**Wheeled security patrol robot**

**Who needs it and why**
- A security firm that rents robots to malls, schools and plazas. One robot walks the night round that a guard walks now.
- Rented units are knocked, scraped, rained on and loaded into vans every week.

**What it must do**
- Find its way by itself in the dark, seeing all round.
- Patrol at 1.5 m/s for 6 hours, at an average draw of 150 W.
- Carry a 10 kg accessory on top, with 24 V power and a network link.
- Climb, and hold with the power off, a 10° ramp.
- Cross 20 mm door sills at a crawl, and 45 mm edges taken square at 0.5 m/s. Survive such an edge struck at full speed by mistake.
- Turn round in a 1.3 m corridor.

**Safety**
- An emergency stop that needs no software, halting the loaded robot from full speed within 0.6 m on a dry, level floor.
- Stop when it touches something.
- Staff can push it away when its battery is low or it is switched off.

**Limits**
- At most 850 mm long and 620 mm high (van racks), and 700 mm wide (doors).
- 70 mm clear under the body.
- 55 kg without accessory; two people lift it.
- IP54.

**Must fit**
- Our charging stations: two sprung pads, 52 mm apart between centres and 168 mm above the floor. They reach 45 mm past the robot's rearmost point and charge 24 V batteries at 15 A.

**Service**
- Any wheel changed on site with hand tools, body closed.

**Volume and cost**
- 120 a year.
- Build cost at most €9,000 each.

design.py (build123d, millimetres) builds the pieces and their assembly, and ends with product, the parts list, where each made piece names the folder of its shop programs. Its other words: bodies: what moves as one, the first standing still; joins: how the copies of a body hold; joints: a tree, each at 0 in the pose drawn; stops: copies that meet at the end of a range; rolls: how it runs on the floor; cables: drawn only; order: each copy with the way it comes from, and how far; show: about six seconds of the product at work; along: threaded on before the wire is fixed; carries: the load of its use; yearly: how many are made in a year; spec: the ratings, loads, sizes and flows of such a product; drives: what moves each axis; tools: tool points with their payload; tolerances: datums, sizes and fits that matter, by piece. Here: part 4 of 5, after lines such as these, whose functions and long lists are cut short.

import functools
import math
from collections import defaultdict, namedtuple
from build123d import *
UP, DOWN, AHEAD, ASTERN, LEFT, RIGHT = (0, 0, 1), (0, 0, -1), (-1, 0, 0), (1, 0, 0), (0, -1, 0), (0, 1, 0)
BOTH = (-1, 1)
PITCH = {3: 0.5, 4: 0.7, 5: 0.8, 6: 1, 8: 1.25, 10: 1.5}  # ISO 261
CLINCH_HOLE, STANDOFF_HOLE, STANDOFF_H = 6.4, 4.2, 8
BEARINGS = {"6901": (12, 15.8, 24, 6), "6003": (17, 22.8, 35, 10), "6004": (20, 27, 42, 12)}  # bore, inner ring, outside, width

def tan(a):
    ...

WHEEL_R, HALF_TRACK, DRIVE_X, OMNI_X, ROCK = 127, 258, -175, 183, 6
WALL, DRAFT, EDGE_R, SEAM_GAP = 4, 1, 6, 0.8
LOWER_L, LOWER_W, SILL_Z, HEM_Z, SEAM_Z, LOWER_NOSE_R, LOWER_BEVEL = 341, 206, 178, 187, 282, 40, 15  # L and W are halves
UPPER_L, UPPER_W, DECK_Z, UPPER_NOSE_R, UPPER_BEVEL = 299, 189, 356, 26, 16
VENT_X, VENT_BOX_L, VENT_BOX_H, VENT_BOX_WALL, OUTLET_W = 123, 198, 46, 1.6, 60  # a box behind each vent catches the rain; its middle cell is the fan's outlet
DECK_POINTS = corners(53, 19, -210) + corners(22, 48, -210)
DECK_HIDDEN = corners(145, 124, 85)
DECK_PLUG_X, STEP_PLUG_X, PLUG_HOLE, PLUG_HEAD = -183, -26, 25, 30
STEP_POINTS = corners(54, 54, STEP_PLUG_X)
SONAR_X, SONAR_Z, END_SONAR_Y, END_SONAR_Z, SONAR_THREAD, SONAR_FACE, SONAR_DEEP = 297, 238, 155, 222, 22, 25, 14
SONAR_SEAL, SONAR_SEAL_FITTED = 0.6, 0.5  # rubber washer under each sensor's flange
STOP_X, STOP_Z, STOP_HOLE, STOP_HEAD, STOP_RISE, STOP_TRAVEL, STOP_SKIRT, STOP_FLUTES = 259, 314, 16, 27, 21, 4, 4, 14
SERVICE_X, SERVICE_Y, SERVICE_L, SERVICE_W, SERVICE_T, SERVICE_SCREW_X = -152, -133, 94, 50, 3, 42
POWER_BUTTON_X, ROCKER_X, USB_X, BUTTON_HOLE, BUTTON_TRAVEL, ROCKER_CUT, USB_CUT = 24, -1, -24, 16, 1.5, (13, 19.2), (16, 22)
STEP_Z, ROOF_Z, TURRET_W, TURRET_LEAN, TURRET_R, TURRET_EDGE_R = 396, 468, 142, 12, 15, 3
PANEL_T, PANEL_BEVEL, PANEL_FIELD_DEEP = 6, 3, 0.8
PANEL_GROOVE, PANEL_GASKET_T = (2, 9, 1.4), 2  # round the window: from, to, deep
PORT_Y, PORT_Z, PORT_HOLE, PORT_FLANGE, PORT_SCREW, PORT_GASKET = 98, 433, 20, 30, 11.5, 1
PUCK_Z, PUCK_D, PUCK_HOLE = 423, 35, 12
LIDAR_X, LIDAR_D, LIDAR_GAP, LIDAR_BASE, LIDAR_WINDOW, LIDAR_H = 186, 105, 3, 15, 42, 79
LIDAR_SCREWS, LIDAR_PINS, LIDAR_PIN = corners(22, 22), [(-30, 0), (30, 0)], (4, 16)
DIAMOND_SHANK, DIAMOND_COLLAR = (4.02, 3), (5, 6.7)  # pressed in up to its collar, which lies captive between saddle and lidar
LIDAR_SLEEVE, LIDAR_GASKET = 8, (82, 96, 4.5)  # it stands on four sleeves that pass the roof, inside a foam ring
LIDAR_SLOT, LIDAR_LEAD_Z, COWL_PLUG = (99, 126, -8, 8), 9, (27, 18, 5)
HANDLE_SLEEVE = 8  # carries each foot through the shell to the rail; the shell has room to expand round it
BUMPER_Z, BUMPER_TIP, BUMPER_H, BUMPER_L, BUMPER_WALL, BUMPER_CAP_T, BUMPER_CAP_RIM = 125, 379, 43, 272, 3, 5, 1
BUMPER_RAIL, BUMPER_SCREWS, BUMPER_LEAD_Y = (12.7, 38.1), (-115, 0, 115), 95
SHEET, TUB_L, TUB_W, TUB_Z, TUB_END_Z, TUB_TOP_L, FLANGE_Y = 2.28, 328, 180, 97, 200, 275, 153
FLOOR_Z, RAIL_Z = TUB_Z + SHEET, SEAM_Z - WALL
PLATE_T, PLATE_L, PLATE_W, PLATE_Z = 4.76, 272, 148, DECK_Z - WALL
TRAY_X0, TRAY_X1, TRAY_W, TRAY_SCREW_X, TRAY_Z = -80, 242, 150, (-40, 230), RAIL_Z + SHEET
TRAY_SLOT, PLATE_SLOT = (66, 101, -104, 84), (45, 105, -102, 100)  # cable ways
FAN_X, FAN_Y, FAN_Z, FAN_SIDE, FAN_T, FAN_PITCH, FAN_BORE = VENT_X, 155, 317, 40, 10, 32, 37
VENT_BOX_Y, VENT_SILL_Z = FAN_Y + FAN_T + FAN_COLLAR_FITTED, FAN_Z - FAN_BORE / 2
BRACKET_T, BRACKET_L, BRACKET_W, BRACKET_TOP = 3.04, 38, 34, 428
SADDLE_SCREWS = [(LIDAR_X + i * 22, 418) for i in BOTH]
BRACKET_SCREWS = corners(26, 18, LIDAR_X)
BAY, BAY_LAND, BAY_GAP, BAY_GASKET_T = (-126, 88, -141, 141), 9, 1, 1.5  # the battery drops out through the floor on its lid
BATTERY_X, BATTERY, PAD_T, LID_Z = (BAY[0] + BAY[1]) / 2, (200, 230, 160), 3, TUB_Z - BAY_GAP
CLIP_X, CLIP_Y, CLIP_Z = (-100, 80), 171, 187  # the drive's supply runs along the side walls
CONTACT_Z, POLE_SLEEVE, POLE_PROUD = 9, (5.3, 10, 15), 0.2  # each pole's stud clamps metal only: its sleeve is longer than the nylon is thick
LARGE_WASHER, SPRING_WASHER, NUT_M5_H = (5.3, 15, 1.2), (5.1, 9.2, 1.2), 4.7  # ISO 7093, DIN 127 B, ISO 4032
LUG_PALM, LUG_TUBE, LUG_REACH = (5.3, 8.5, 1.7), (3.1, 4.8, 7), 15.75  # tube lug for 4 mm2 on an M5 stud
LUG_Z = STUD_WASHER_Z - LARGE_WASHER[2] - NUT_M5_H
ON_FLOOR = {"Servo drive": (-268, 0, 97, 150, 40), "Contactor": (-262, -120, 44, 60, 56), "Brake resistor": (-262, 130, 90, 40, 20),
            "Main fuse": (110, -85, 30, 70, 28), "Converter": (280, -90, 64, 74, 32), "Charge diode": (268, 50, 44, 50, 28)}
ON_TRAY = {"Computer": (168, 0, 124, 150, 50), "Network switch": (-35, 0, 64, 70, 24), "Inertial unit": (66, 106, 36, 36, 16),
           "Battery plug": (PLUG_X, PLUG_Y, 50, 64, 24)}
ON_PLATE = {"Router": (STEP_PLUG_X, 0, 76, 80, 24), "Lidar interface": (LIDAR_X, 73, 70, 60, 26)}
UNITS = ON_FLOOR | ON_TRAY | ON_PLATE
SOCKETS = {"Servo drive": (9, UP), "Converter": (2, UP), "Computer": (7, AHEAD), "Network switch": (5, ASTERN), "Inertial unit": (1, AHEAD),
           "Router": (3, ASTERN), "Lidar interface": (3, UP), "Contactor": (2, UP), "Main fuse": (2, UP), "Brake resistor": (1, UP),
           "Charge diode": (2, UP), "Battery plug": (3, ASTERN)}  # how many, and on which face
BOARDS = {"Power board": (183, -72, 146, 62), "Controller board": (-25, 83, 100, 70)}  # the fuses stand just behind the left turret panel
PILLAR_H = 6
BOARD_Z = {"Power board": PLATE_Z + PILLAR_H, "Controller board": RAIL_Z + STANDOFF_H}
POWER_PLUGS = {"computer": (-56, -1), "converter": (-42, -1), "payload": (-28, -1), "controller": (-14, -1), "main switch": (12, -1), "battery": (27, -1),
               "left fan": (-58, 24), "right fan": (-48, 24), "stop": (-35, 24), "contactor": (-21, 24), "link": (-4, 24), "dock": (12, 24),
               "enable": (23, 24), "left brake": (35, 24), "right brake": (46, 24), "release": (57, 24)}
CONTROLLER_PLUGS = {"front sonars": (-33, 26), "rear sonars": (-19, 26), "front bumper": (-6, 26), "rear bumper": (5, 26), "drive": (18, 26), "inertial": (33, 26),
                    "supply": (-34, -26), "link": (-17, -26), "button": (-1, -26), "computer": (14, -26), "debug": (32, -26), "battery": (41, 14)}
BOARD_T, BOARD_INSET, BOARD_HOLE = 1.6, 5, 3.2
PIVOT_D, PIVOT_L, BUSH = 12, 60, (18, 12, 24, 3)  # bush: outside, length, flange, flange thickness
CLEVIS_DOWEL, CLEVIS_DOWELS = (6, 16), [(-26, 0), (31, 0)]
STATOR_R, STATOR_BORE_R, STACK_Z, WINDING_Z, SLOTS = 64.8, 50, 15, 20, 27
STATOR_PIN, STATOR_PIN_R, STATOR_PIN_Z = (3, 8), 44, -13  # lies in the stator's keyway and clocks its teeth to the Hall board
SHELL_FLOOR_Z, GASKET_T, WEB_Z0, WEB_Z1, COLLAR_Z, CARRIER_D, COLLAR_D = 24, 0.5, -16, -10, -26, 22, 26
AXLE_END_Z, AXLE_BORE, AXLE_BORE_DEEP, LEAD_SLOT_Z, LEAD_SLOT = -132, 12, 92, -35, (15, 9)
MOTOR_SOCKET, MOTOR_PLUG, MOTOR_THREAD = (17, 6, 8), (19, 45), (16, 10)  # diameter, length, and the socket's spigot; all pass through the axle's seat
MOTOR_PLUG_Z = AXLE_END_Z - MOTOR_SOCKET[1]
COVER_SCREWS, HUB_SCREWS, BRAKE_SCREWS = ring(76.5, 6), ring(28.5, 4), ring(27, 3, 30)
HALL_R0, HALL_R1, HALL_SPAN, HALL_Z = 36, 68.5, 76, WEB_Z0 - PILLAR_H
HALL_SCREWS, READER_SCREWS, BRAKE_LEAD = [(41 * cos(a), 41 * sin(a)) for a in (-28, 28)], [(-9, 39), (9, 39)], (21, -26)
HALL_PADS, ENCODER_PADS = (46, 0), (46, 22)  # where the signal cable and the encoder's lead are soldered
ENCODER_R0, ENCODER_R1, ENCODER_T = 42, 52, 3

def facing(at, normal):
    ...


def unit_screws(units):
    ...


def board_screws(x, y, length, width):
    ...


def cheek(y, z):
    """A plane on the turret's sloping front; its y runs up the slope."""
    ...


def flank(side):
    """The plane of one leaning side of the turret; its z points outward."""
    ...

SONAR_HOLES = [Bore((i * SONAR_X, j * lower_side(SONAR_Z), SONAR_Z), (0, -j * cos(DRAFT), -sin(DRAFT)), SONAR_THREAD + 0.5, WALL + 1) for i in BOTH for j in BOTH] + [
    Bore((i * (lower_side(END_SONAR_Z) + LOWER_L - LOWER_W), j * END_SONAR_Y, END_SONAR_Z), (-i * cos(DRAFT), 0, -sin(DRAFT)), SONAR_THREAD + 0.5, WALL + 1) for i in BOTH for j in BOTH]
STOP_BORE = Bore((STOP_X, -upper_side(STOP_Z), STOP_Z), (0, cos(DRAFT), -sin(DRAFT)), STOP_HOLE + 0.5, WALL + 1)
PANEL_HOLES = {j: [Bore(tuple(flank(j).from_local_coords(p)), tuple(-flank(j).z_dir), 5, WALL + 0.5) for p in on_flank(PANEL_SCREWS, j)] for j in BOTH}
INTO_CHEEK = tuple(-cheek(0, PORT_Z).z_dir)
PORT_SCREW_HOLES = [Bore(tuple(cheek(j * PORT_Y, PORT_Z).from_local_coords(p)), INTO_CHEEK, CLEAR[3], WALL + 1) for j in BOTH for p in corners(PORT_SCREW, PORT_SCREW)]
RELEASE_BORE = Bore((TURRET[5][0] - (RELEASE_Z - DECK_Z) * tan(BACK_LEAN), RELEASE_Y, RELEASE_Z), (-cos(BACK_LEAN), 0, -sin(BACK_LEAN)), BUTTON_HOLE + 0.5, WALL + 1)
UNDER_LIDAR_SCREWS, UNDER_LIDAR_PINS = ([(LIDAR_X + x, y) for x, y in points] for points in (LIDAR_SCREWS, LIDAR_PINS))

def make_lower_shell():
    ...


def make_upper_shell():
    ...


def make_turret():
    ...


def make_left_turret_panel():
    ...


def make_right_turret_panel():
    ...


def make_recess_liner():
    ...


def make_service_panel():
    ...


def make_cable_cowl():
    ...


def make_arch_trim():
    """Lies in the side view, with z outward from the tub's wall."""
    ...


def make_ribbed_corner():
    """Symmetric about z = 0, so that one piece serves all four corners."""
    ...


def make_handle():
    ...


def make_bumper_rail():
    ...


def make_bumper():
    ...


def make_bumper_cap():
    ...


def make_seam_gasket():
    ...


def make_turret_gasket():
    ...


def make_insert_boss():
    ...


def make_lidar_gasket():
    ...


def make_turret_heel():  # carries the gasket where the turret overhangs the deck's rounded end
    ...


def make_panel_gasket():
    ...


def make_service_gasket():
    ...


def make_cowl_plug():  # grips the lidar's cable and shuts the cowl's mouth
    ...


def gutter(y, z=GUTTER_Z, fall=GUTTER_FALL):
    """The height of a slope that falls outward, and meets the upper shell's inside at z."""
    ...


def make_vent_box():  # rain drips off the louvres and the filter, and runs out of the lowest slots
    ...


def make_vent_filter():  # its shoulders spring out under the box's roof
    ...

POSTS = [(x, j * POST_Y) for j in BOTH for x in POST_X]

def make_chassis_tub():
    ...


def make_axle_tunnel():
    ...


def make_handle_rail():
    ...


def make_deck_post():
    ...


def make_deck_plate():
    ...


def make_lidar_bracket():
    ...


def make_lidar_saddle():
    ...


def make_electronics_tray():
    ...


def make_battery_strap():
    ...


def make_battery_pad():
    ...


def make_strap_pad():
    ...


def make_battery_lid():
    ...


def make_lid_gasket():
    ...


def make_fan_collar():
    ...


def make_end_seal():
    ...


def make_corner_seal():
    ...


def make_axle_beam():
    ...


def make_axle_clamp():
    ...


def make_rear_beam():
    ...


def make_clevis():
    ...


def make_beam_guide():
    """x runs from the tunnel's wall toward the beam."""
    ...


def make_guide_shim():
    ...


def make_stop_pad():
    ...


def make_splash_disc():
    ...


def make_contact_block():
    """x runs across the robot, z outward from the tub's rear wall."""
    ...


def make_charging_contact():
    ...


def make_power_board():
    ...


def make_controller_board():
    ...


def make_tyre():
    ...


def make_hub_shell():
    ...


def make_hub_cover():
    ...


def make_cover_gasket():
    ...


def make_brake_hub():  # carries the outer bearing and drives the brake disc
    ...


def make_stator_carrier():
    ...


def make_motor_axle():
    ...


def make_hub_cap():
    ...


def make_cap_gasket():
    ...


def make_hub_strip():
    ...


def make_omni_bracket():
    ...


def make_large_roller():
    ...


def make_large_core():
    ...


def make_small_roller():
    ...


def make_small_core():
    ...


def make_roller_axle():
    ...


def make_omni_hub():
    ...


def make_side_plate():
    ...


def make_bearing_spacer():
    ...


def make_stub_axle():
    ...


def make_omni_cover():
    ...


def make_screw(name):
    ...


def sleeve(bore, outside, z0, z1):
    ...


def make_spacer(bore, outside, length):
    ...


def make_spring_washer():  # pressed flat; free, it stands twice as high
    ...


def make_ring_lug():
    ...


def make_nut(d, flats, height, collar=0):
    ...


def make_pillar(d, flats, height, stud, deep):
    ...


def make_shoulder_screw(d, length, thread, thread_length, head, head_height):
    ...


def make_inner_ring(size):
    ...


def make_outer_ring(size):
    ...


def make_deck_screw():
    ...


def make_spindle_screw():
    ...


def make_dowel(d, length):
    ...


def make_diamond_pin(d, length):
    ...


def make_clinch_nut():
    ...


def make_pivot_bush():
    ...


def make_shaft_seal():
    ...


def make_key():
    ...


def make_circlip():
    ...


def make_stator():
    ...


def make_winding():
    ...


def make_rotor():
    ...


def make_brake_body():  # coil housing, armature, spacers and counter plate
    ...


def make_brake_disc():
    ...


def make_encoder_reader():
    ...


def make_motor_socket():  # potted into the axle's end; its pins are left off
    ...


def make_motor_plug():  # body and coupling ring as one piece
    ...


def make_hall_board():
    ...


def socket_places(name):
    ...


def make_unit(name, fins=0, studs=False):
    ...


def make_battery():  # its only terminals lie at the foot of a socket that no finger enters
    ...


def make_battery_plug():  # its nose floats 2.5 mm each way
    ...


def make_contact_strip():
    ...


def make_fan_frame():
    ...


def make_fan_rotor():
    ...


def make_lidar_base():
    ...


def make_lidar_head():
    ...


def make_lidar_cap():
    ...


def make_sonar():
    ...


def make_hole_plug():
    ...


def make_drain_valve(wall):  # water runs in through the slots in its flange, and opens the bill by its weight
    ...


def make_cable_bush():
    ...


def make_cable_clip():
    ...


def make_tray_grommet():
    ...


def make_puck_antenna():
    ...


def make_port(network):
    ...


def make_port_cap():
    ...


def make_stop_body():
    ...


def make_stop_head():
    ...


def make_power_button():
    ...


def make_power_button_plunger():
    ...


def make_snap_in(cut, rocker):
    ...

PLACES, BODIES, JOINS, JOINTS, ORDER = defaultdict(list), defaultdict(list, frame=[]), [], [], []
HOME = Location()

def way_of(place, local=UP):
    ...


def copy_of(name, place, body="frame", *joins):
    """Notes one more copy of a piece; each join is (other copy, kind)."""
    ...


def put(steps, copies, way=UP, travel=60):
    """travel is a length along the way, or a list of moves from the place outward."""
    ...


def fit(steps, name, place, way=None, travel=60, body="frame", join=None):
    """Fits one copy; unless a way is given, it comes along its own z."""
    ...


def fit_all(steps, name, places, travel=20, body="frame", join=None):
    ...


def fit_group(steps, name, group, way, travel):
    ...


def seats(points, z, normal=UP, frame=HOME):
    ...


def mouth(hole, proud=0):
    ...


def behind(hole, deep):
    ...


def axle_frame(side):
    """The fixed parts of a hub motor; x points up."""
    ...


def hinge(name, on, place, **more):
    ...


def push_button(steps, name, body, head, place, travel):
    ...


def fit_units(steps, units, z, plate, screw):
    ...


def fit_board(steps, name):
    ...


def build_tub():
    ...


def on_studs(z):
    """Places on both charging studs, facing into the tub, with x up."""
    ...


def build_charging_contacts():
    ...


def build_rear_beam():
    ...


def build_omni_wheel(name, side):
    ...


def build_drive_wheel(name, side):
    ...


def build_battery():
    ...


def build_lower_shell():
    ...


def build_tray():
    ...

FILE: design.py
def build_deck():
    steps = []
    fit(steps, "Deck plate", HOME)
    fit_units(steps, ON_PLATE, PLATE_Z, PLATE_T, "Button screw M4x10")
    fit_all(steps, "Pillar M3x6", seats(board_screws(*BOARDS["Power board"]), PLATE_Z))
    fit_board(steps, "Power board")
    nutted = []
    bracket = fit(nutted, "Lidar bracket", HOME)
    fit_all(nutted, "Clinch nut", [facing((x, j * (BRACKET_W - BRACKET_T), z), (0, -j, 0)) for j in BOTH for x, z in SADDLE_SCREWS], join=(bracket, "press"))
    fit_group(steps, "lidar bracket", nutted, UP, 100)
    fit_all(steps, "Button screw M4x8", seats(BRACKET_SCREWS, PLATE_Z + BRACKET_T))
    fit_all(steps, "Pillar M4x40", seats(STEP_POINTS, PLATE_Z))
    fit_group(ORDER, "deck plate", steps, UP, 40)
    fit_all(ORDER, "Countersunk screw M5x16", seats(POSTS, PLATE_Z))
    steps, stop = [], Plane(STOP_BORE.at, ASTERN, -Vector(STOP_BORE.along)).location
    shell = fit(steps, "Upper shell", HOME)
    fit(steps, "Recess liner", HOME, DOWN, join=(shell, "glue"))
    for side in BOTH:
        vent, place, back = [], Pos(VENT_X, 0, 0) * Rot(0, 0, 90 - 90 * side), VENT_BOX_Y + VENT_BOX_WALL
        box = fit(vent, "Vent box", place, join=(shell, "glue"))  # an unbroken bead all round
        fit(vent, "Vent filter", place * Plane((0, back + PAD_T, gutter(back)), ASTERN, LEFT).location, UP, join=(box, "snap"))
        fit_group(steps, "right vent" if side > 0 else "left vent", vent, UP, [(0, -side * 40, 0), (0, 0, -80)])
    push_button(steps, "stop button", "Stop button body", "Stop button head", stop, STOP_TRAVEL)
    fit(steps, "Panel nut M16", behind(STOP_BORE, WALL))
    fit(steps, "Hole plug", Pos(DECK_PLUG_X, 0, DECK_Z), join=(shell, "snap"))
    fit_group(ORDER, "upper shell", steps, UP, 200)
    fit_all(ORDER, "Deck screw", seats(DECK_POINTS + DECK_HIDDEN, DECK_Z))


def build_turret():
    steps, puck = [], cheek(0, PUCK_Z).location
    turret = fit(steps, "Turret", HOME)
    fit_all(steps, "Insert boss", [behind(hole, WALL) for hole in PANEL_HOLES[-1] + PANEL_HOLES[1]], join=(turret, "glue"))
    fit_all(steps, "Insert M4x8", map(mouth, PANEL_HOLES[-1] + PANEL_HOLES[1]), join=(turret, "press"))
    push_button(steps, "release button", "Release button", "Release button plunger", mouth(RELEASE_BORE), BUTTON_TRAVEL)
    fit(steps, "Panel nut M16", behind(RELEASE_BORE, WALL))
    for name, side in (("Power port", -1), ("Network port", 1)):
        port = cheek(side * PORT_Y, PORT_Z).offset(PORT_GASKET).location
        put(steps, [copy_of(name, port), copy_of(name + " cap", Pos(0, side * PORT_Y, 0))], way_of(port))
    fit_all(steps, "Button screw M3x12", [mouth(hole, PORT_GASKET + 2.5) for hole in PORT_SCREW_HOLES])
    fit_all(steps, "Nut M3", [behind(hole, WALL) for hole in PORT_SCREW_HOLES])
    fit(steps, "Puck antenna", puck)
    fit(steps, "Panel nut M12", puck * facing((0, 0, -WALL), DOWN), travel=20)
    fit(steps, "Hole plug", Pos(STEP_PLUG_X, 0, STEP_Z), join=(turret, "snap"))
    lidar, pinned, under = Pos(LIDAR_X, 0, ROOF_Z + LIDAR_GAP), [], ROOF_Z - WALL - BRACKET_T
    saddle = fit(pinned, "Lidar saddle", HOME)
    for name, place, z in zip(("Lidar pin", "Lidar diamond pin"), UNDER_LIDAR_PINS, (under, ROOF_Z - WALL - DIAMOND_SHANK[1])):
        fit(pinned, name, Pos(*place, z), travel=20, join=(saddle, "press"))
    fit_group(steps, "lidar saddle", pinned, DOWN, 130)
    fit_all(steps, "Lidar sleeve", seats(UNDER_LIDAR_SCREWS, ROOF_Z - WALL))
    fit(steps, "Lidar gasket", Pos(LIDAR_X, 0, ROOF_Z), join=(turret, "glue"))
    hinge("lidar scan", "frame", lidar * Pos(0, 0, LIDAR_BASE + 15))
    put(steps, [*(copy_of(name, lidar) for name in ("Lidar base", "Lidar window", "Lidar cap")), copy_of("Lidar head", lidar, "lidar scan")])
    fit_all(steps, "Cap screw M4x16", seats(UNDER_LIDAR_SCREWS, under, DOWN), 130)
    fit(steps, "Cowl plug", Plane((LIDAR_SLOT[1] + 1, 0, ROOF_Z), RIGHT, ASTERN).location, UP, 100, join=(turret, "glue"))
    fit(steps, "Cable cowl", HOME, (-1, 0, 1), join=(turret, "glue"))
    fit(ORDER, "Turret heel", HOME, join=("Upper shell-1", "glue"))
    fit(ORDER, "Turret gasket", Pos(0, 0, DECK_Z), travel=130, join=("Upper shell-1", "glue"))
    fit_group(ORDER, "turret", steps, UP, 130)  # its leads are plugged, and the lidar is levelled, through the side windows
    fit_all(ORDER, "Deck screw", seats(STEP_POINTS, STEP_Z))
    fit_all(ORDER, "Button screw M5x12", [facing((x, j * (BRACKET_W + BRACKET_T), z), (0, j, 0)) for j in BOTH for x, z in SADDLE_SCREWS], 130)
    for name, side in (("Left turret panel", -1), ("Right turret panel", 1)):
        cover = []
        panel = fit(cover, name, flank(side).location)
        fit(cover, "Panel gasket", flank(side).offset(PANEL_GASKET_T / 2).location * Rot(0, 90 + 90 * side, 0), tuple(-flank(side).z_dir), join=(panel, "glue"))
        fit_group(ORDER, name.lower(), cover, tuple(flank(side).z_dir), 60)
        fit_all(ORDER, "Black screw M4x14", [mouth(hole, PANEL_T) for hole in PANEL_HOLES[side]])


build_tub()
build_charging_contacts()
build_rear_beam()
build_omni_wheel("left omni", -1)
build_omni_wheel("right omni", 1)
build_drive_wheel("left wheel", -1)
build_drive_wheel("right wheel", 1)
fit_units(ORDER, ON_FLOOR, FLOOR_Z, SHEET, "Sealing screw M4x8")
build_lower_shell()
build_tray()
build_deck()
build_turret()
build_battery()


def copies(name, piece):
    return [place * piece for place in PLACES[name]]


STANDARDS = {"Cap screw": "ISO4762", "Button screw": "ISO7380", "Black screw": "ISO7380", "Sealing screw": "ISO7380", "Countersunk screw": "ISO10642", "Tapping screw": "TAPPING"}
SCREWS = {name: name.replace(kind, standard) for name in PLACES for kind, standard in STANDARDS.items() if name.startswith(kind)}


def screws(name):
    return copies(name, make_screw(SCREWS[name]))


if __name__ == "__main__":
    assembly = Compound(children=[
        *copies("Chassis tub", make_chassis_tub()),  # Chassis tub
        *copies("Clinch nut", make_clinch_nut()),  # Clinch nut
        *copies("Axle tunnel", make_axle_tunnel()),  # Axle tunnel
        *copies("Ribbed corner", make_ribbed_corner()),  # Ribbed corner
        *copies("Corner seal", make_corner_seal()),  # Corner seal
        *copies("Arch trim", make_arch_trim()),  # Arch trim
        *copies("Cable clip", make_cable_clip()),  # Cable clip
        *copies("Stop pad", make_stop_pad()),  # Stop pad
        *copies("Bumper rail", make_bumper_rail()),  # Bumper rail
        *copies("Bumper", make_bumper()),  # Bumper
        *copies("Contact strip", make_contact_strip()),  # Contact strip
        *copies("Bumper cap", make_bumper_cap()),  # Bumper cap
        *copies("Cable bush", make_cable_bush()),  # Cable bush
        *copies("End seal", make_end_seal()),  # End seal
        *copies("Contact block", make_contact_block()),  # Contact block
        *copies("Charging contact", make_charging_contact()),  # Charging contact
        *copies("Pole sleeve", make_spacer(*POLE_SLEEVE)),  # Pole sleeve
        *copies("Stud washer", make_spacer(*LARGE_WASHER)),  # Stud washer
        *copies("Brass nut M5", make_nut(5, 8, NUT_M5_H)),  # Brass nut M5
        *copies("Ring lug", make_ring_lug()),  # Ring lug
        *copies("Spring washer M5", make_spring_washer()),  # Spring washer M5
        *copies("Drain valve", make_drain_valve(SHEET)),  # Drain valve
        *copies("Nut M3", make_nut(3, 5.5, 2.4)),  # Nut M3
        *copies("Axle beam", make_axle_beam()),  # Axle beam
        *copies("Rear beam", make_rear_beam()),  # Rear beam
        *copies("Pivot bush", make_pivot_bush()),  # Pivot bush
        *copies("Clevis", make_clevis()),  # Clevis
        *copies("Clevis dowel", make_dowel(*CLEVIS_DOWEL)),  # Clevis dowel
        *copies("Beam guide", make_beam_guide()),  # Beam guide
        *copies("Insert M5", sleeve(5, 6, -10, 0)),  # Insert M5
        *copies("Guide shim", make_guide_shim()),  # Guide shim
        *copies("Pivot bolt", make_shoulder_screw(PIVOT_D, PIVOT_L, 10, 16, 18, 8)),  # Pivot bolt
        *copies("Omni hub", make_omni_hub()),  # Omni hub
        *copies("Bearing 6003 inner", make_inner_ring("6003")),  # Bearing 6003 inner
        *copies("Bearing 6003 outer", make_outer_ring("6003")),  # Bearing 6003 outer
        *copies("Bearing spacer", make_bearing_spacer()),  # Bearing spacer
        *copies("Side plate", make_side_plate()),  # Side plate
        *copies("Large core", make_large_core()),  # Large core
        *copies("Large roller", make_large_roller()),  # Large roller
        *copies("Bearing 6901 inner", make_inner_ring("6901")),  # Bearing 6901 inner
        *copies("Bearing 6901 outer", make_outer_ring("6901")),  # Bearing 6901 outer
        *copies("Omni bracket", make_omni_bracket()),  # Omni bracket
        *copies("Small core", make_small_core()),  # Small core
        *copies("Small roller", make_small_roller()),  # Small roller
        *copies("Roller axle", make_roller_axle()),  # Roller axle
        *copies("Spindle screw", make_spindle_screw()),  # Spindle screw
        *copies("Stub axle", make_stub_axle()),  # Stub axle
        *copies("Axle washer", sleeve(8.4, 24, 0, 2)),  # Axle washer
        *copies("Omni cover", make_omni_cover()),  # Omni cover
        *copies("Insert M4", sleeve(4, 5, -4, 0)),  # Insert M4
        *copies("Splash disc", make_splash_disc()),  # Splash disc
        *copies("Stator carrier", make_stator_carrier()),  # Stator carrier
        *copies("Stator pin", make_dowel(*STATOR_PIN)),  # Stator pin
        *copies("Stator", make_stator()),  # Stator
        *copies("Winding", make_winding()),  # Winding
        *copies("Brake body", make_brake_body()),  # Brake body
        *copies("Brake disc", make_brake_disc()),  # Brake disc
        *copies("Encoder reader", make_encoder_reader()),  # Encoder reader
        *copies("Pillar M3x6", make_pillar(3, 5.5, PILLAR_H, 5, 4)),  # Pillar M3x6
        *copies("Hall board", make_hall_board()),  # Hall board
        *copies("Motor axle", make_motor_axle()),  # Motor axle
        *copies("Motor socket", make_motor_socket()),  # Motor socket
        *copies("Motor plug", make_motor_plug()),  # Motor plug
        *copies("Key", make_key()),  # Key
        *copies("Circlip", make_circlip()),  # Circlip
        *copies("Hub shell", make_hub_shell()),  # Hub shell
        *copies("Brake hub", make_brake_hub()),  # Brake hub
        *copies("Hub cap", make_hub_cap()),  # Hub cap
        *copies("Cap gasket", make_cap_gasket()),  # Cap gasket
        *copies("Insert M3", sleeve(3, 4, -4, 0)),  # Insert M3
        *copies("Hub strip", make_hub_strip()),  # Hub strip
        *copies("Rotor", make_rotor()),  # Rotor
        *copies("Tyre", make_tyre()),  # Tyre
        *copies("Cover gasket", make_cover_gasket()),  # Cover gasket
        *copies("Hub cover", make_hub_cover()),  # Hub cover
        *copies("Bearing 6004 inner", make_inner_ring("6004")),  # Bearing 6004 inner
        *copies("Bearing 6004 outer", make_outer_ring("6004")),  # Bearing 6004 outer
        *copies("Shaft seal", make_shaft_seal()),  # Shaft seal
        *copies("Encoder ring", sleeve(2 * ENCODER_R0, 2 * ENCODER_R1 - 1, 0, ENCODER_T)),  # Encoder ring
        *copies("Axle clamp", make_axle_clamp()),  # Axle clamp
        *copies("Servo drive", make_unit("Servo drive", fins=7)),  # Servo drive
        *copies("Contactor", make_unit("Contactor", studs=True)),  # Contactor
        *copies("Main fuse", make_unit("Main fuse", studs=True)),  # Main fuse
        *copies("Converter", make_unit("Converter", fins=6)),  # Converter
        *copies("Brake resistor", make_unit("Brake resistor", fins=7)),  # Brake resistor
        *copies("Charge diode", make_unit("Charge diode", studs=True)),  # Charge diode
        *copies("Lower shell", make_lower_shell()),  # Lower shell
        *copies("Handle rail", make_handle_rail()),  # Handle rail
        *copies("Handle sleeve", sleeve(5.3, HANDLE_SLEEVE, -WALL, 0)),  # Handle sleeve
        *copies("Handle", make_handle()),  # Handle
        *copies("Deck post", make_deck_post()),  # Deck post
        *copies("Sonar", make_sonar()),  # Sonar
        *copies("Sonar seal", sleeve(SONAR_THREAD, SONAR_FACE, 0, SONAR_SEAL)),  # Sonar seal
        *copies("Panel nut M22", make_nut(SONAR_THREAD, 27, 4)),  # Panel nut M22
        *copies("Service panel", make_service_panel()),  # Service panel
        *copies("Service gasket", make_service_gasket()),  # Service gasket
        *copies("Power button", make_power_button()),  # Power button
        *copies("Power button plunger", make_power_button_plunger()),  # Power button plunger
        *copies("Panel nut M16", make_nut(16, 19, 3)),  # Panel nut M16
        *copies("Main switch", make_snap_in(ROCKER_CUT, rocker=True)),  # Main switch
        *copies("Service socket", make_snap_in(USB_CUT, rocker=False)),  # Service socket
        *copies("Seam gasket", make_seam_gasket()),  # Seam gasket
        *copies("Electronics tray", make_electronics_tray()),  # Electronics tray
        *copies("Tray grommet", make_tray_grommet()),  # Tray grommet
        *copies("Standoff", sleeve(3, STANDOFF_HOLE, 0, STANDOFF_H)),  # Standoff
        *copies("Power board", make_power_board()),  # Power board
        *copies("Controller board", make_controller_board()),  # Controller board
        *copies("Fan frame", make_fan_frame()),  # Fan frame
        *copies("Fan rotor", make_fan_rotor()),  # Fan rotor
        *copies("Fan collar", make_fan_collar()),  # Fan collar
        *copies("Computer", make_unit("Computer", fins=12)),  # Computer
        *copies("Network switch", make_unit("Network switch")),  # Network switch
        *copies("Inertial unit", make_unit("Inertial unit")),  # Inertial unit
        *copies("Battery plug", make_battery_plug()),  # Battery plug
        *copies("Deck plate", make_deck_plate()),  # Deck plate
        *copies("Router", make_unit("Router")),  # Router
        *copies("Lidar interface", make_unit("Lidar interface")),  # Lidar interface
        *copies("Lidar bracket", make_lidar_bracket()),  # Lidar bracket
        *copies("Pillar M4x40", make_pillar(4, 7, STEP_Z - DECK_Z, 6, 8)),  # Pillar M4x40
        *copies("Upper shell", make_upper_shell()),  # Upper shell
        *copies("Recess liner", make_recess_liner()),  # Recess liner
        *copies("Vent box", make_vent_box()),  # Vent box
        *copies("Vent filter", make_vent_filter()),  # Vent filter
        *copies("Stop button body", make_stop_body()),  # Stop button body
        *copies("Stop button head", make_stop_head()),  # Stop button head
        *copies("Hole plug", make_hole_plug()),  # Hole plug
        *copies("Deck screw", make_deck_screw()),  # Deck screw
        *copies("Turret", make_turret()),  # Turret
        *copies("Insert boss", make_insert_boss()),  # Insert boss
        *copies("Insert M4x8", sleeve(4, 5, -8, 0)),  # Insert M4x8
        *copies("Release button", make_power_button()),  # Release button
        *copies("Release button plunger", make_power_button_plunger()),  # Release button plunger
        *copies("Power port", make_port(network=False)),  # Power port
        *copies("Power port cap", make_port_cap()),  # Power port cap
        *copies("Network port", make_port(network=True)),  # Network port
        *copies("Network port cap", make_port_cap()),  # Network port cap
        *copies("Puck antenna", make_puck_antenna()),  # Puck antenna
        *copies("Panel nut M12", make_nut(12, 15, 3)),  # Panel nut M12
        *copies("Turret heel", make_turret_heel()),  # Turret heel
        *copies("Turret gasket", make_turret_gasket()),  # Turret gasket
        *copies("Lidar saddle", make_lidar_saddle()),  # Lidar saddle
        *copies("Lidar pin", make_dowel(*LIDAR_PIN)),  # Lidar pin
        *copies("Lidar diamond pin", make_diamond_pin(*LIDAR_PIN)),  # Lidar diamond pin
        *copies("Lidar sleeve", sleeve(4.3, LIDAR_SLEEVE, 0, WALL + LIDAR_GAP)),  # Lidar sleeve
        *copies("Lidar gasket", make_lidar_gasket()),  # Lidar gasket
        *copies("Lidar base", make_lidar_base()),  # Lidar base
        *copies("Lidar window", sleeve(LIDAR_D - 7, LIDAR_D - 2, LIDAR_BASE, LIDAR_BASE + LIDAR_WINDOW)),  # Lidar window
        *copies("Lidar cap", make_lidar_cap()),  # Lidar cap
        *copies("Lidar head", make_lidar_head()),  # Lidar head
        *copies("Cowl plug", make_cowl_plug()),  # Cowl plug
        *copies("Cable cowl", make_cable_cowl()),  # Cable cowl
        *copies("Left turret panel", make_left_turret_panel()),  # Left turret panel
        *copies("Panel gasket", make_panel_gasket()),  # Panel gasket
        *copies("Right turret panel", make_right_turret_panel()),  # Right turret panel
        *copies("Battery lid", make_battery_lid()),  # Battery lid
        *copies("Lid gasket", make_lid_gasket()),  # Lid gasket
        *copies("Washer M5", sleeve(5.3, 10, 0, BAY_GAP)),  # Washer M5
        *copies("Battery pad", make_battery_pad()),  # Battery pad
        *copies("Battery", make_battery()),  # Battery
        *copies("Strap pad", make_strap_pad()),  # Strap pad
        *copies("Battery strap", make_battery_strap()),  # Battery strap
        *copies("Nut M5", make_nut(5, 8, NUT_M5_H)),  # Nut M5
        *copies("Lid drain valve", make_drain_valve(PLATE_T)),  # Lid drain valve
        *screws("Black screw M4x14"),  # Black screw M4x14
        *screws("Black screw M6x30"),  # Black screw M6x30
        *screws("Button screw M3x12"),  # Button screw M3x12
        *screws("Button screw M3x5"),  # Button screw M3x5
        *screws("Button screw M4x10"),  # Button screw M4x10
        *screws("Button screw M4x12"),  # Button screw M4x12
        *screws("Button screw M4x8"),  # Button screw M4x8
        *screws("Button screw M5x12"),  # Button screw M5x12
        *screws("Button screw M5x14"),  # Button screw M5x14
        *screws("Button screw M5x8"),  # Button screw M5x8
        *screws("Button screw M8x16"),  # Button screw M8x16

        *screws("Cap screw M3x10"),  # Cap screw M3x10
        *screws("Cap screw M4x12"),  # Cap screw M4x12
        *screws("Cap screw M4x16"),  # Cap screw M4x16
        *screws("Cap screw M4x45"),  # Cap screw M4x45
        *screws("Cap screw M6x25"),  # Cap screw M6x25
        *screws("Countersunk screw M3x8"),  # Countersunk screw M3x8
        *screws("Countersunk screw M5x10"),  # Countersunk screw M5x10
        *screws("Countersunk screw M5x16"),  # Countersunk screw M5x16
        *screws("Countersunk screw M5x35"),  # Countersunk screw M5x35
        *screws("Sealing screw M4x8"),  # Sealing screw M4x8
        *screws("Sealing screw M5x12"),  # Sealing screw M5x12
        *screws("Sealing screw M5x50"),  # Sealing screw M5x50
        *screws("Sealing screw M6x12"),  # Sealing screw M6x12
        *screws("Sealing screw M8x12"),  # Sealing screw M8x12
        *screws("Sealing screw M8x50"),  # Sealing screw M8x50
        *screws("Tapping screw 2.9x9.5"),  # Tapping screw 2.9x9.5
        *screws("Tapping screw 4.2x9.5"),  # Tapping screw 4.2x9.5
    ])


# ---------------------------------------------------------------- Harness, all
RISER_X, MIDDLE_RISER_X, FRONT_RISER_X, LOW_RUN_Z = 94, 84, -148, 252  # cables rise through the slots of tray and deck plate, or ahead of the battery
LEAD_Z = LEAD_SLOT_Z + 4
LOOP_Y, LOOP_Z = 30, 215  # each motor's leads lie in a loop that lets the wheel come out 120 mm, with its plug clear of the tub


def cable(d, colour, *points, bend=4):  # plugs, ring lugs and splices at its ends are left off
    """A cable along straight runs; the bends between them have a radius of up to so many diameters."""
    points = [Vector(p) for p in points]
    legs = [b - a for a, b in zip(points, points[1:])]
    through = [(points[0], legs[0])]
    for k, (corner, a, b) in enumerate(zip(points[1:], legs, legs[1:])):
        back = min(bend * d * tan(a.get_angle(b) / 2), 0.98 * (corner - through[-1][0]).length, b.length * (0.98 if k == len(legs) - 2 else 0.5))
        through += [(corner - a.normalized() * back, a), (corner + b.normalized() * back, b)]
    through.append((points[-1], legs[-1]))
    return {"d": d, "finish": f"{colour} plastic", "through": [["frame", [round(v, 2) for v in at], [round(v, 4) for v in way.normalized()]] for at, way in through]}


def socket(name, k, lead=25):
    """A bought box's socket, and the point in front of it."""
    floor = FLOOR_Z if name in ON_FLOOR else TRAY_Z if name in ON_TRAY else PLATE_Z
    at = Vector(*UNITS[name][:2], floor) + socket_places(name)[k]
    return [at, at + Vector(SOCKETS[name][1]) * lead]


def plug(board, place, height):
    x, y = (a + b for a, b in zip(BOARDS[board], place))
    return [(x, y, BOARD_Z[board] + BOARD_T), (x, y, height)]


def control(name, height=316):
    return plug("Controller board", CONTROLLER_PLUGS[name], height)


def down(start, y, z=LOW_RUN_Z, x=RISER_X):
    return [*start, (x, y, Vector(start[-1]).Z), (x, y, z)]


def power(name, y, z=LOW_RUN_Z, x=RISER_X):
    """From a plug of the power board, over those ahead of it, and down through the deck plate's slot."""
    pad, over = plug("Power board", POWER_PLUGS[name], 397 + 0.2 * POWER_PLUGS[name][0])
    return down([pad, over, (PLATE_SLOT[1] + 9, *over[1:])], y, z, x)


def forward(name, y, z, front_y, low=215):
    return down(power(name, y, z, MIDDLE_RISER_X), front_y, low, FRONT_RISER_X)


def motor_cables(side):
    def inside(*points):
        return [(axle_frame(side) * Pos(*p)).position for p in points]

    def to_socket(x, y):
        return inside((x, y, LEAD_Z), (x, y, AXLE_END_Z + MOTOR_SOCKET[2]))

    def from_plug(x, y, turn_y):
        back, turn = inside((x, y, MOTOR_PLUG_Z - MOTOR_PLUG[1]), (x, y, turn_y - HALF_TRACK))
        return [back, turn, (turn.X, turn.Y, LOOP_Z)]

    def to_drive(k, shift=0):
        end = socket("Servo drive", 4 + side * k)[0] + Vector(0, shift, 0)
        return [(end.X, end.Y, LOOP_Z), end]

    under, name = HALL_Z - BOARD_T, "right brake" if side > 0 else "left brake"
    phases, signal, brake = ((-2.9, -2.9), (-4.2, 0), (-2.9, 2.9)), (2.4, 1.5), (2.4, -2.8)  # where each lies in the axle's bore
    return [*(cable(2.8, "black", *inside((-58, y, 1 - WINDING_Z), (-34, y, LEAD_Z)), *to_socket(x, y), bend=3) for x, y in phases),
            *(cable(2.8, "black", *from_plug(x, y, LOOP_Y + side * y), *to_drive(3, y), bend=6) for x, y in phases),
            cable(5, "grey", *inside((*HALL_PADS, under), (34, signal[1], LEAD_Z)), *to_socket(*signal), bend=3),
            cable(5, "grey", *from_plug(*signal, LOOP_Y + 9), *to_drive(4)),
            cable(3, "red", *inside((*BRAKE_LEAD, WEB_Z1), (*BRAKE_LEAD, LEAD_Z), (25, brake[1], LEAD_Z)), *to_socket(*brake), bend=3),
            cable(3, "red", *from_plug(*brake, LOOP_Y - 12), *forward(name, -36 + 2 * side, 338, side * 84)[::-1], bend=3),
            cable(2, "grey", *inside((*ENCODER_PADS, under), (*ENCODER_PADS, -30), (22, 45, -30), (5, 45, -30)), bend=3)]


def end_cables(end):
    name = "rear" if end > 0 else "front"
    x = RISER_X if end > 0 else FRONT_RISER_X
    runs = []
    for k, hole in enumerate(h for h in SONAR_HOLES if h.at[0] * end > 0):
        back, clear = (Vector(hole.at) + Vector(hole.along) * deep for deep in (SONAR_DEEP, 55))
        runs.append(cable(2.5, "grey", *down(control(name + " sonars"), 64 + 3 * k, x=x), clear, back))
    wall = (end * (TUB_L - 25), BUMPER_LEAD_Y)
    strip = (end * (TUB_L + BUMPER_RAIL[0] + BUMPER_WALL), BUMPER_LEAD_Y, BUMPER_Z)
    return [*runs, cable(3, "yellow", *down(control(name + " bumper", 320), 57, x=x), (*wall, 200), (*wall, BUMPER_Z), strip)]


def under_service_panel(start, y, x, deep):
    return [*down(start, y, 240, FRONT_RISER_X), (SERVICE_X + x, SERVICE_Y, 240), (SERVICE_X + x, SERVICE_Y, SEAM_Z + SERVICE_T - deep)]


def behind_port(side):
    return [cheek(side * PORT_Y, PORT_Z).from_local_coords((0, 0, -deep)) for deep in (40, 15)]


def lid_of(name):
    """The small terminals on top of a box with studs."""
    x, y, length, _, height = UNITS[name]
    return [(x - length / 2 + 10, y, z) for z in (200, FLOOR_Z + height - 10)]


def contact(k):
    """The mouth of a charging stud's lug, and the point above it."""
    return [(on_studs(LUG_Z)[k] * Pos(LUG_REACH + lead, 0, LUG_TUBE[1] / 2)).position for lead in (0, 38)]


PLUS, MINUS, BATTERY_DATA = (socket("Battery plug", k)[0] for k in range(3))
STOP_BACK, PUCK_BACK = Vector(STOP_BORE.at) + Vector(STOP_BORE.along) * 28, cheek(0, PUCK_Z).from_local_coords((0, 0, -12))

# Rails
#   24 V drive: battery with its own 60 A fuse, blind-mate plug, 40 A fuse, contactor, servo drive; 6 mm2; 17 A rated, and 55 A for 2 s at a step, which the fuse bears for a minute
#   24 V logic (29.2 V on charge): 40 A fuse, 10 A fuse on the power board, main switch, latch, then fuses for the computer (1.5 A), converter (0.8 A), payload port (3 A) and control (0.5 A)
#     The power button sets the latch and the controller holds it. It lets go on a second press, or with a tenth of the charge left, and nothing then draws on the pack
#   24 V brakes: a 3 A fuse ahead of the main switch, then the brake relay or the release button; 1.6 A, which that tenth gives for 2.5 h
#   12 V: converter, 5 A; lidar 0.75 A, router 0.4 A, network switch 0.25 A
#   5 V and 3.3 V: controller board, 1 A; sonars 0.2 A, inertial unit 0.06 A
#   Charging: rear contacts, charge diode with its 20 A fuse, battery; 4 mm2; 15 A fills the pack in 3.3 h while the robot is on, 4.3 h with a payload
#     The diode keeps the contacts dead, so a voltage on them tells the controller that it has docked
# Loads
#   Each hub motor: one channel of the servo drive, by three 2.5 mm2 PTFE wires and the plug on its axle; 15 A rated, 40 A peak, 0.67 N m/A. The resistor takes what braking returns
#   Each Hall board and encoder: the drive's feedback input, by the grey seven-core cable through the same plug
#   Each brake: the power board's relay, by the red lead through the same plug, and back through the board's quick switch-off
#   Stop loops: each runs through a contact of the stop button and one of the bumper relay, which a comparator drops if either strip is pressed or cut
#     One feeds the contactor's coil and the drive's precharge, the other the brake relay's coil and the drive's safe-torque-off input
#     The controller can drop both coils, and by the enable relay the precharge and the torque too
#     It closes the contactor once the bus has charged, and stops for good if the bus is still over 20 V two seconds after a stop
#   Bumpers (analogue: pressed, sound or cut), sonars (RS-485), inertial unit, power button, computer (RS-232), and the CAN of drive and battery: controller board
#   Fans: power board. Lidar: its interface box. Lidar box, router, computer and network port: network switch
CABLES = [
    *motor_cables(-1), *motor_cables(1), *end_cables(-1), *end_cables(1),
    cable(6, "red", *down([PLUS], PLUS.Y, 215), *socket("Main fuse", 0, 35)[::-1]),
    cable(6, "red", *socket("Main fuse", 1, 45), (120, -125, CLIP_Z), (120, -CLIP_Y, CLIP_Z), (-150, -CLIP_Y, CLIP_Z), *socket("Contactor", 0, 32)[::-1]),
    cable(6, "red", *socket("Contactor", 1, 32), *socket("Servo drive", 2, 56)[::-1]),
    cable(6, "black", *down([MINUS], MINUS.Y, 215), (120, 0, CLIP_Z), (120, CLIP_Y, CLIP_Z), (-150, CLIP_Y, CLIP_Z), *socket("Servo drive", 5, 56)[::-1]),
    cable(5, "white", *socket("Servo drive", 6, 30), (-265, 80, 160), *socket("Brake resistor", 0, 40)[::-1]),
    cable(4.5, "red", *contact(1), *socket("Charge diode", 0, 94)[::-1]),
    cable(4.5, "red", *socket("Charge diode", 1, 55), *socket("Main fuse", 1, 55)[::-1]),
    cable(4.5, "black", *down([MINUS], MINUS.Y + 6, 205), *contact(0)[::-1]),
    cable(3, "grey", *power("dock", -50, 215), *socket("Charge diode", 0, 65)[::-1]),
    cable(4, "red", *power("battery", -86, 235), *socket("Main fuse", 1, 80)[::-1]),
    cable(4, "black", *power("battery", -68, MINUS.Z, MIDDLE_RISER_X - 8), MINUS),
    cable(3, "grey", BATTERY_DATA, BATTERY_DATA + (15, 0, 0), (70, -20, 312), (45, 50, 312), *control("battery", 312)[::-1]),
    cable(4, "red", *under_service_panel(power("main switch", -78, 334, MIDDLE_RISER_X), -60, ROCKER_X, 16)),
    cable(3, "grey", *under_service_panel(control("button", 324), -50, POWER_BUTTON_X, 24)),
    cable(4, "black", *under_service_panel([*socket("Computer", 1, 30), (50, -44, 312)], -70, USB_X, 16)),
    cable(3.5, "orange", *forward("contactor", -56, 329, -36), *lid_of("Contactor")),
    cable(3, "orange", *forward("enable", -43, 329, -20), *socket("Servo drive", 3, 70)[::-1]),
    cable(4, "orange", *power("stop", -88, 322, MIDDLE_RISER_X), (110, -125, 316), (180, -148, STOP_BACK.Z), STOP_BACK + (0, 12.4, 0), STOP_BACK),
    cable(3, "red", *plug("Power board", POWER_PLUGS["release"], 395), (240, 30, 395), *(Vector(RELEASE_BORE.at) + Vector(RELEASE_BORE.along) * deep for deep in (45, 24))),
    *(cable(2.5, "red", *down(plug("Power board", POWER_PLUGS[name], 383), y, 338), (75, side * 125, 338), (70, side * (FAN_Y + 5), FAN_Z), (FAN_X - FAN_SIDE / 2, side * (FAN_Y + 5), FAN_Z))
      for name, side, y in (("left fan", -1, -55), ("right fan", 1, -44))),
    cable(4, "red", *down(plug("Power board", POWER_PLUGS["computer"], 384), -62, 325, MIDDLE_RISER_X), *socket("Computer", 0, 22)[::-1]),
    cable(4, "red", *power("converter", -93), (223, -106, 200), *socket("Converter", 0, 55)[::-1]),
    cable(5, "black", *plug("Power board", POWER_PLUGS["payload"], 385), (160, -PORT_Y, 405), *behind_port(-1)),
    cable(3, "red", *power("controller", -73, 320, MIDDLE_RISER_X - 14), *control("supply", 320)[::-1]),
    cable(5, "grey", *power("link", -48, 324, MIDDLE_RISER_X), *control("link", 324)[::-1]),
    cable(3, "grey", *down(control("drive", 328), 45, x=FRONT_RISER_X), *socket("Servo drive", 4, 70)[::-1]),
    cable(3, "grey", *control("inertial", 310), (32, 106, 310), *socket("Inertial unit", 0, 16)[::-1]),
    cable(3, "grey", *control("computer"), *socket("Computer", 5)[::-1]),
    cable(3.5, "yellow", *down([*socket("Network switch", 0), (60, -14, 300)], -16), (223, -60, 200), *socket("Converter", 1, 55)[::-1]),
    cable(3.5, "yellow", *down(socket("Router", 0), -26), (223, -66, 200), *socket("Converter", 1, 55)[::-1]),
    cable(3.5, "yellow", *down([*socket("Lidar interface", 0, 20), (125, 55, 398)], 14), (223, -54, 200), *socket("Converter", 1, 55)[::-1]),
    cable(4.5, "blue", *socket("Network switch", 1), *socket("Computer", 3)[::-1]),
    cable(4.5, "blue", *socket("Network switch", 2, 63), *socket("Router", 1, 48)[::-1]),
    cable(4.5, "blue", *socket("Network switch", 3, 85), (82, 20, 330), (98, 70, 385), (135, 90, 400), *socket("Lidar interface", 2, 22)[::-1]),
    cable(4.5, "blue", *down([*socket("Network switch", 4, 45), (65, 55, 326)], 86, 368), *behind_port(1)),
    cable(5, "black", (LIDAR_X - LIDAR_D / 2, 0, ROOF_Z + LIDAR_LEAD_Z), (112, 0, ROOF_Z + LIDAR_LEAD_Z), (112, 0, 430), (130, 73, 410), *socket("Lidar interface", 1, 32)[::-1], bend=3),
    cable(2.5, "black", PUCK_BACK, PUCK_BACK + Vector(INTO_CHEEK) * 14, (104, 24, 372), *socket("Router", 2)[::-1]),
]


# ---------------------------------------------------------------- Product
def made(material, finish, *names):
    return {name: {"folder": name.lower().replace(" ", "_"), "material": material, "finish": finish} for name in names}


def bought(name, material, finish, grams, *threads, **more):
    return {"bought": name, "material": material, "finish": finish, "grams": grams, **({"threads": list(threads)} if threads else {}), **more}


def thread(d, z0, z1, male=False, pitch=None, at=(0, 0)):
    return {"male": male, "d": d, "pitch": pitch or PITCH[d], "from": [*at, z0], "to": [*at, z1]}


def unit(name, sold_as, material, finish, grams):
    return {name: bought(sold_as, material, finish, grams, *(thread(4, 0, 8, at=p) for p in unit_screws([(0, 0, *UNITS[name][2:])])))}


def spinning(angle):
    return {joint: angle for joint in ("lidar scan", "left fan", "right fan")}


MOTOR = "frameless outer-rotor hub motor kit 144 x 30, 27 slots, 30 magnets, keyed bore, 24 V 200 W, 10 N m at 15 A, 25 N m peak at 40 A"
BRAKE = "thin spring-applied holding brake 12 N m, 24 V 19 W, 93.5 x 26, square hub 42"
ENCODER = "magnetic encoder ring and reader 103, axial track, 4096 steps, 5 V"
LIDAR = "16-line lidar 105 x 79 with its brushless scan motor, 12 V 9 W, IP67"
FAN = "fan with brushless motor, 40 x 40 x 10, 24 V 1.2 W"
STOP = "emergency stop button 16 mm, 27 mm head, twist release, 2 NC"
BUTTON = "stainless push button 16 mm, 24 V 2 A, IP65"
RELEASE = "stainless momentary push button 16 mm, 24 V 3 A, IP65"
POWER_PORT = "flanged panel socket 20 mm, 3 poles, 24 V 10 A, IP67, with tethered cap"
NETWORK_PORT = "flanged RJ45 panel socket 20 mm, IP67, with tethered cap"
WHITE, TYRE_BLACK = "#f4f4f2 paint", "#303032 rubber"

product = {
    "name": "Wheeled security patrol robot",
    "yearly": 120,
    "pieces": {
        **made("ABS", WHITE, "Lower shell", "Upper shell", "Turret"),
        **made("ABS", "#3a3c3e paint", "Left turret panel", "Right turret panel"),
        **made("ABS", "white plastic", "Insert boss"),
        **made("PA12", WHITE, "Recess liner", "Hub cap"),
        **made("PA12", "#1673d2 paint", "Hub strip"),
        **made("PA12", "#8c8c8c plastic", "Vent box"),
        **made("PA12", "#28282a paint", "Arch trim", "Cable cowl", "Service panel", "Omni cover", "Contact block"),
        **made("mild steel S235", "#1c1c1e paint", "Chassis tub", "Axle tunnel", "Battery strap"),
        **made("structural steel S355", "#1c1c1e paint", "Handle rail"),
        **made("structural steel S355", "zinc steel", "Axle clamp"),
        **made("mild steel S235", "zinc steel", "Side plate", "Bearing spacer"),
        **made("steel C45", "zinc steel", "Motor axle", "Stub axle", "Brake hub"),
        **made("stainless steel 304", "polished stainless steel", "Handle"),
        **made("stainless steel 304", "stainless steel", "Guide shim"),
        **made("stainless steel 303", "stainless steel", "Roller axle"),
        **made("aluminium 6061-T6", "aluminium", "Axle beam", "Rear beam", "Clevis", "Deck post", "Deck plate", "Battery lid", "Bumper rail", "Stator carrier", "Omni hub", "Omni bracket", "Large core"),
        **made("aluminium 6061-T6", "#2c2a29 paint", "Hub shell", "Hub cover"),
        **made("aluminium 5052-H32", "aluminium", "Lidar bracket", "Lidar saddle", "Electronics tray"),
        **made("copper", "nickel", "Charging contact"),
        **made("rubber NR", TYRE_BLACK, "Tyre"),
        **made("rubber NR", "#3d3d3f rubber", "Large roller", "Small roller"),  # 70 Shore A
        **made("PA6", "black plastic", "Small core"),
        **made("acetal (POM)", "black plastic", "Beam guide"),
        **made("rubber EPDM", "#4a4a4c rubber", "Bumper"),
        **made("rubber EPDM", "black rubber", "Ribbed corner", "Corner seal", "Bumper cap", "Stop pad"),
        **made("foam", "black rubber", "Splash disc"),
        **made("rubber EPDM", "#f4f4f2 rubber", "Turret heel"),
        **made("rubber NBR", "black rubber", "Cover gasket"),
        **made("foam", "#8c8c8c foam", "Vent filter"),  # open cells
        **made("foam", "#8c8c8c foam", "Battery pad", "Strap pad", "Fan collar", "Cowl plug", "End seal",
               "Seam gasket", "Lid gasket", "Turret gasket", "Panel gasket", "Service gasket", "Lidar gasket", "Cap gasket"),
        **made("FR4", "green plastic", "Power board", "Controller board", "Hall board"),
        **{name: {"bought": standard, "finish": "blackened steel" if name.startswith("Black") else "stainless steel"} for name, standard in SCREWS.items()
           if not name.startswith("Sealing")},
        # Each sealing screw is drawn without its O-ring
        **{f"Sealing screw M{d}x{length}": bought(f"self-sealing button screw M{d} x {length} with an O-ring seal under its head", "stainless steel", "stainless steel", grams,
                                                  thread(d, 0, -length, True)) for d, length, grams in ((4, 8, 1.2), (5, 12, 2.6), (5, 50, 7.3), (6, 12, 3.8), (8, 12, 7.6), (8, 50, 20))},
        **{f"Bearing {size} {part}": {"bought": f"BEARING {size}"} for size in BEARINGS for part in ("inner", "outer")},
        "Black screw M6x30": {"bought": "ISO7380 M6x30", "finish": "blackened steel"},  # class 10.9, zinc flake
        "Countersunk screw M3x8": {"bought": "ISO10642 M3x8", "finish": "blackened steel"},  # black zinc flake
        "Countersunk screw M5x35": {"bought": "ISO10642 M5x35", "material": "brass", "finish": "brass"},  # the charging stud
        "Brass nut M5": {"bought": "ISO4032 M5", "material": "brass", "finish": "brass"},
        "Pole sleeve": bought("brass spacer 5.3 x 10 x 15", "brass", "brass", 7.2),
        "Stud washer": bought("large brass washer ISO 7093 M5, 5.3 x 15 x 1.2", "brass", "brass", 1.6),
        "Ring lug": bought("bare ring terminal 4 mm2, M5", "copper, tinned", "tin", 1.5),
        "Spring washer M5": bought("spring lock washer M5, DIN 127 B, 5.1 x 9.2 x 1.2", "zinc steel", "zinc steel", 0.4),
        "Deck screw": bought("flanged button screw M4 x 10 with a captive EPDM sealing washer and a nylon patch", "stainless steel", "stainless steel", 1.7, thread(4, 0, -10, True)),
        "Spindle screw": bought("wafer-head socket screw M6 x 10, head 15 x 2", "stainless steel", "stainless steel", 4, thread(6, 0, -10, True)),
        "Stator pin": {"bought": "ISO2338 {}x{}".format(*STATOR_PIN)},
        "Lidar pin": {"bought": "ISO2338 {}x{}".format(*LIDAR_PIN)},
        "Lidar diamond pin": bought("diamond locating pin {} x {} with a collar and a press-fit shank".format(*LIDAR_PIN), "stainless steel", "stainless steel", 1.7),
        "Clevis dowel": {"bought": "ISO2338 {}x{}".format(*CLEVIS_DOWEL)},
        "Clinch nut": {"bought": "CLINCH M5"},
        "Standoff": {"bought": f"STANDOFF M3x{STANDOFF_H}"},
        "Insert M3": {"bought": "INSERT M3x4"},
        "Insert M4": {"bought": "INSERT M4x4"},
        "Insert M4x8": {"bought": "INSERT M4x8"},
        "Insert M5": {"bought": "INSERT M5x10"},
        "Nut M3": {"bought": "ISO4032 M3"},
        "Nut M5": {"bought": "ISO4032 M5"},
        "Washer M5": {"bought": "ISO7089 M5"},
        "Handle sleeve": bought("stainless spacer 5.3 x 8 x 4", "stainless steel", "stainless steel", 0.9),
        "Lidar sleeve": bought("stainless spacer 4.3 x 8 x 7", "stainless steel", "stainless steel", 2),
        "Axle washer": bought("large washer ISO 7093 M8, 8.4 x 24 x 2", "steel", "zinc steel", 6),
        "Panel nut M12": bought("panel nut M12 x 1", "brass", "nickel", 2, thread(12, 0, 3, pitch=1)),
        "Panel nut M16": bought("panel nut M16 x 1", "brass", "nickel", 3, thread(16, 0, 3, pitch=1)),
        "Panel nut M22": bought("panel nut M22 x 1.5", "pa66", "black plastic", 1.2, thread(SONAR_THREAD, 0, 4, pitch=1.5)),
        "Pillar M3x6": bought("brass hexagon pillar M3 x 6 with a 5 mm stud", "brass", "brass", 1.5, thread(3, 0, -5, True), thread(3, 6, 2)),
        "Pillar M4x40": bought("brass hexagon pillar M4 x 40 with a 6 mm stud", "brass", "brass", 14, thread(4, 0, -6, True), thread(4, 40, 32)),
        "Pivot bolt": bought("shoulder screw 12 x 60, M10, ISO 7379, 12.9", "alloy steel 12.9", "blackened steel", 76, thread(10, 0, -16, True)),
        "Pivot bush": bought("flanged sintered bush 12 x 18 x 12, flange 24 x 3", "sintered bronze SINT-A50, oil-soaked", "bronze", 15),
        "Shaft seal": bought("rotary shaft seal 20 x 35 x 7, type AS, nbr", "rubber", "black rubber", 10),
        "Key": bought("parallel key DIN6885 A 6 x 6 x 14, steel C45", "steel C45", "bright steel", 3.6),
        "Circlip": bought("shaft circlip DIN 471 22 x 1.2, groove 21 x 1.3", "spring steel", "blackened steel", 1.8, flexible=True),
        "Stator": bought(MOTOR, "electrical steel", "grey steel", 800),
        "Winding": bought(MOTOR, "copper", "copper", 380),
        "Rotor": bought(MOTOR, "steel and NdFeB", "nickel", 690),
        "Motor socket": bought("keyed hybrid panel socket M16 x 1, 3 poles 40 A and 9 poles 3 A, IP67", "brass", "nickel", 14, thread(MOTOR_THREAD[0], 0, MOTOR_THREAD[1], True, 1)),
        "Motor plug": bought("keyed hybrid cable plug M16 x 1, 3 poles 40 A and 9 poles 3 A, IP67", "pa66", "black plastic", 20, thread(MOTOR_THREAD[0], 0, MOTOR_THREAD[1] + 2, pitch=1)),
        "Brake body": bought(BRAKE, "steel", "zinc steel", 850, *(thread(4, WEB_Z1, WEB_Z1 + 8, at=p) for p in BRAKE_SCREWS)),
        "Brake disc": bought(BRAKE, "friction lining on steel", "brown plastic", 50),
        "Encoder ring": bought(ENCODER, "steel", "black plastic", 45),
        "Encoder reader": bought(ENCODER, "zinc die casting", "zinc", 18),
        "Battery": bought("LiFePO4 battery pack 24 V 40 Ah with BMS protection, thermistor, 60 A fuse, CAN and a touch-safe blind-mate socket", "ABS", "#20407a plastic", 9000),
        **unit("Battery plug", "floating blind-mate battery connector 24 V 75 A, 2 poles and 4 data pins", "PA6", "black plastic", 110),
        **unit("Servo drive", "dual hub-motor servo drive 24 V, 2 x 20 A, 40 A peak, CAN, with safe torque off and a braking chopper", "aluminium", "black paint", 600),
        **unit("Contactor", "sealed DC contactor 24 V coil 4 W, 100 A", "PA6", "black plastic", 200),
        **unit("Main fuse", "bolt-down fuse holder with 40 A 58 V time-lag fuse", "PA6", "red plastic", 60),
        **unit("Brake resistor", "aluminium-clad braking resistor 5 ohm, 100 W on the chassis", "aluminium", "aluminium", 140),
        **unit("Charge diode", "ideal-diode module 24 V 30 A with a 20 A fuse", "aluminium", "black paint", 70),
        **unit("Converter", "DC-DC converter 24 V to 12 V 5 A", "aluminium", "aluminium", 280),
        **unit("Computer", "fanless industrial computer 24 V 35 W", "aluminium", "dark grey paint", 1200),
        **unit("Network switch", "5-port Ethernet switch 12 V 3 W", "steel", "blue paint", 160),
        **unit("Inertial unit", "inertial measuring unit 5 V 0.3 W", "aluminium", "orange paint", 35),
        **unit("Router", "4G and Wi-Fi router 12 V 5 W", "aluminium", "grey paint", 170),
        **unit("Lidar interface", "lidar interface box 12 V, Ethernet", "aluminium", "aluminium", 120),
        "Lidar base": bought(LIDAR, "aluminium", "#c9cacd paint", 400, *(thread(4, 0, 9, at=p) for p in LIDAR_SCREWS)),
        "Lidar window": bought(LIDAR, "PC", "#0f5fa8 plastic", 45),
        "Lidar cap": bought(LIDAR, "aluminium", "#c9cacd paint", 180),
        "Lidar head": bought(LIDAR, "aluminium", "black paint", 350),
        "Fan frame": bought(FAN, "pbt, glass-filled", "black plastic", 10),
        "Fan rotor": bought(FAN, "pbt, glass-filled", "dark grey plastic", 7),
        "Stop button body": bought(STOP, "pa6", "red plastic", 10, thread(16, 0, -11, True, 1)),
        "Stop button head": bought(STOP, "pa6", "#d3122c plastic", 6),
        "Power port": bought(POWER_PORT, "zinc", "chrome", 45),
        "Power port cap": bought(POWER_PORT, "rubber", "black rubber", 5),
        "Network port": bought(NETWORK_PORT, "zinc", "chrome", 45),
        "Network port cap": bought(NETWORK_PORT, "rubber", "#e6dfc4 rubber", 5),
        "Puck antenna": bought("4G and Wi-Fi puck antenna 35 mm, M12 stud", "ABS", "#dcdcd8 plastic", 15, thread(12, 0, -12, True, 1)),
        "Power button": bought(BUTTON, "stainless steel", "stainless steel", 12, thread(16, 0, -12, True, 1)),
        "Power button plunger": bought(BUTTON, "stainless steel", "stainless steel", 3),
        "Release button": bought(RELEASE, "stainless steel", "stainless steel", 12, thread(16, 0, -12, True, 1)),
        "Release button plunger": bought(RELEASE, "stainless steel", "stainless steel", 3),
        "Main switch": bought("snap-in rocker switch 13 x 19, 24 V 10 A, splash-proof", "pa66", "black plastic", 5),  # rocker and case as one piece
        "Service socket": bought("snap-in USB panel socket with rubber flap", "pa66", "black plastic", 8),
        "Sonar seal": bought("flat rubber sealing washer 22 x 25 x 0.6", "rubber", "black rubber", 0.1),
        "Sonar": bought("ultrasonic sensor 5 V, M22 x 1.5 body with a flange, IP67", "pbt", "black plastic", 14, thread(SONAR_THREAD, 0, -SONAR_DEEP, True, 1.5)),
        "Hole plug": bought("blind grommet for a 25 mm hole, head 30, panel 4", "rubber", "#333335 rubber", 3),
        "Drain valve": bought("snap-in EPDM duckbill drain valve for an 8 mm hole, panel 2.3", "rubber", "black rubber", 0.6),
        "Lid drain valve": bought("snap-in EPDM duckbill drain valve for an 8 mm hole, panel 4.8", "rubber", "black rubber", 0.7),
        "Cable bush": bought("push-in cable grommet sleeve 3 x 6 x 12", "rubber", "black rubber", 0.5),
        "Tray grommet": bought("rubber edge grommet strip for 2.3 mm sheet, 430 long", "rubber", "black rubber", 5),
        "Cable clip": bought("self-adhesive clip for 6 mm cable, base 19 x 19", "pa66", "black plastic", 1),
        "Contact strip": bought("safety-edge contact strip 14 x 5 x 266, 24 V, with 8k2 end resistor", "TPE", "yellow plastic", 25),
    },
    "bodies": BODIES,
    "joins": JOINS,
    "joints": JOINTS,
    "stops": [{"joint": "rear beam", "at": ROCK, "between": ["Rear beam-1", "Stop pad-2"]}, {"joint": "rear beam", "at": -ROCK, "between": ["Rear beam-1", "Stop pad-1"]}],
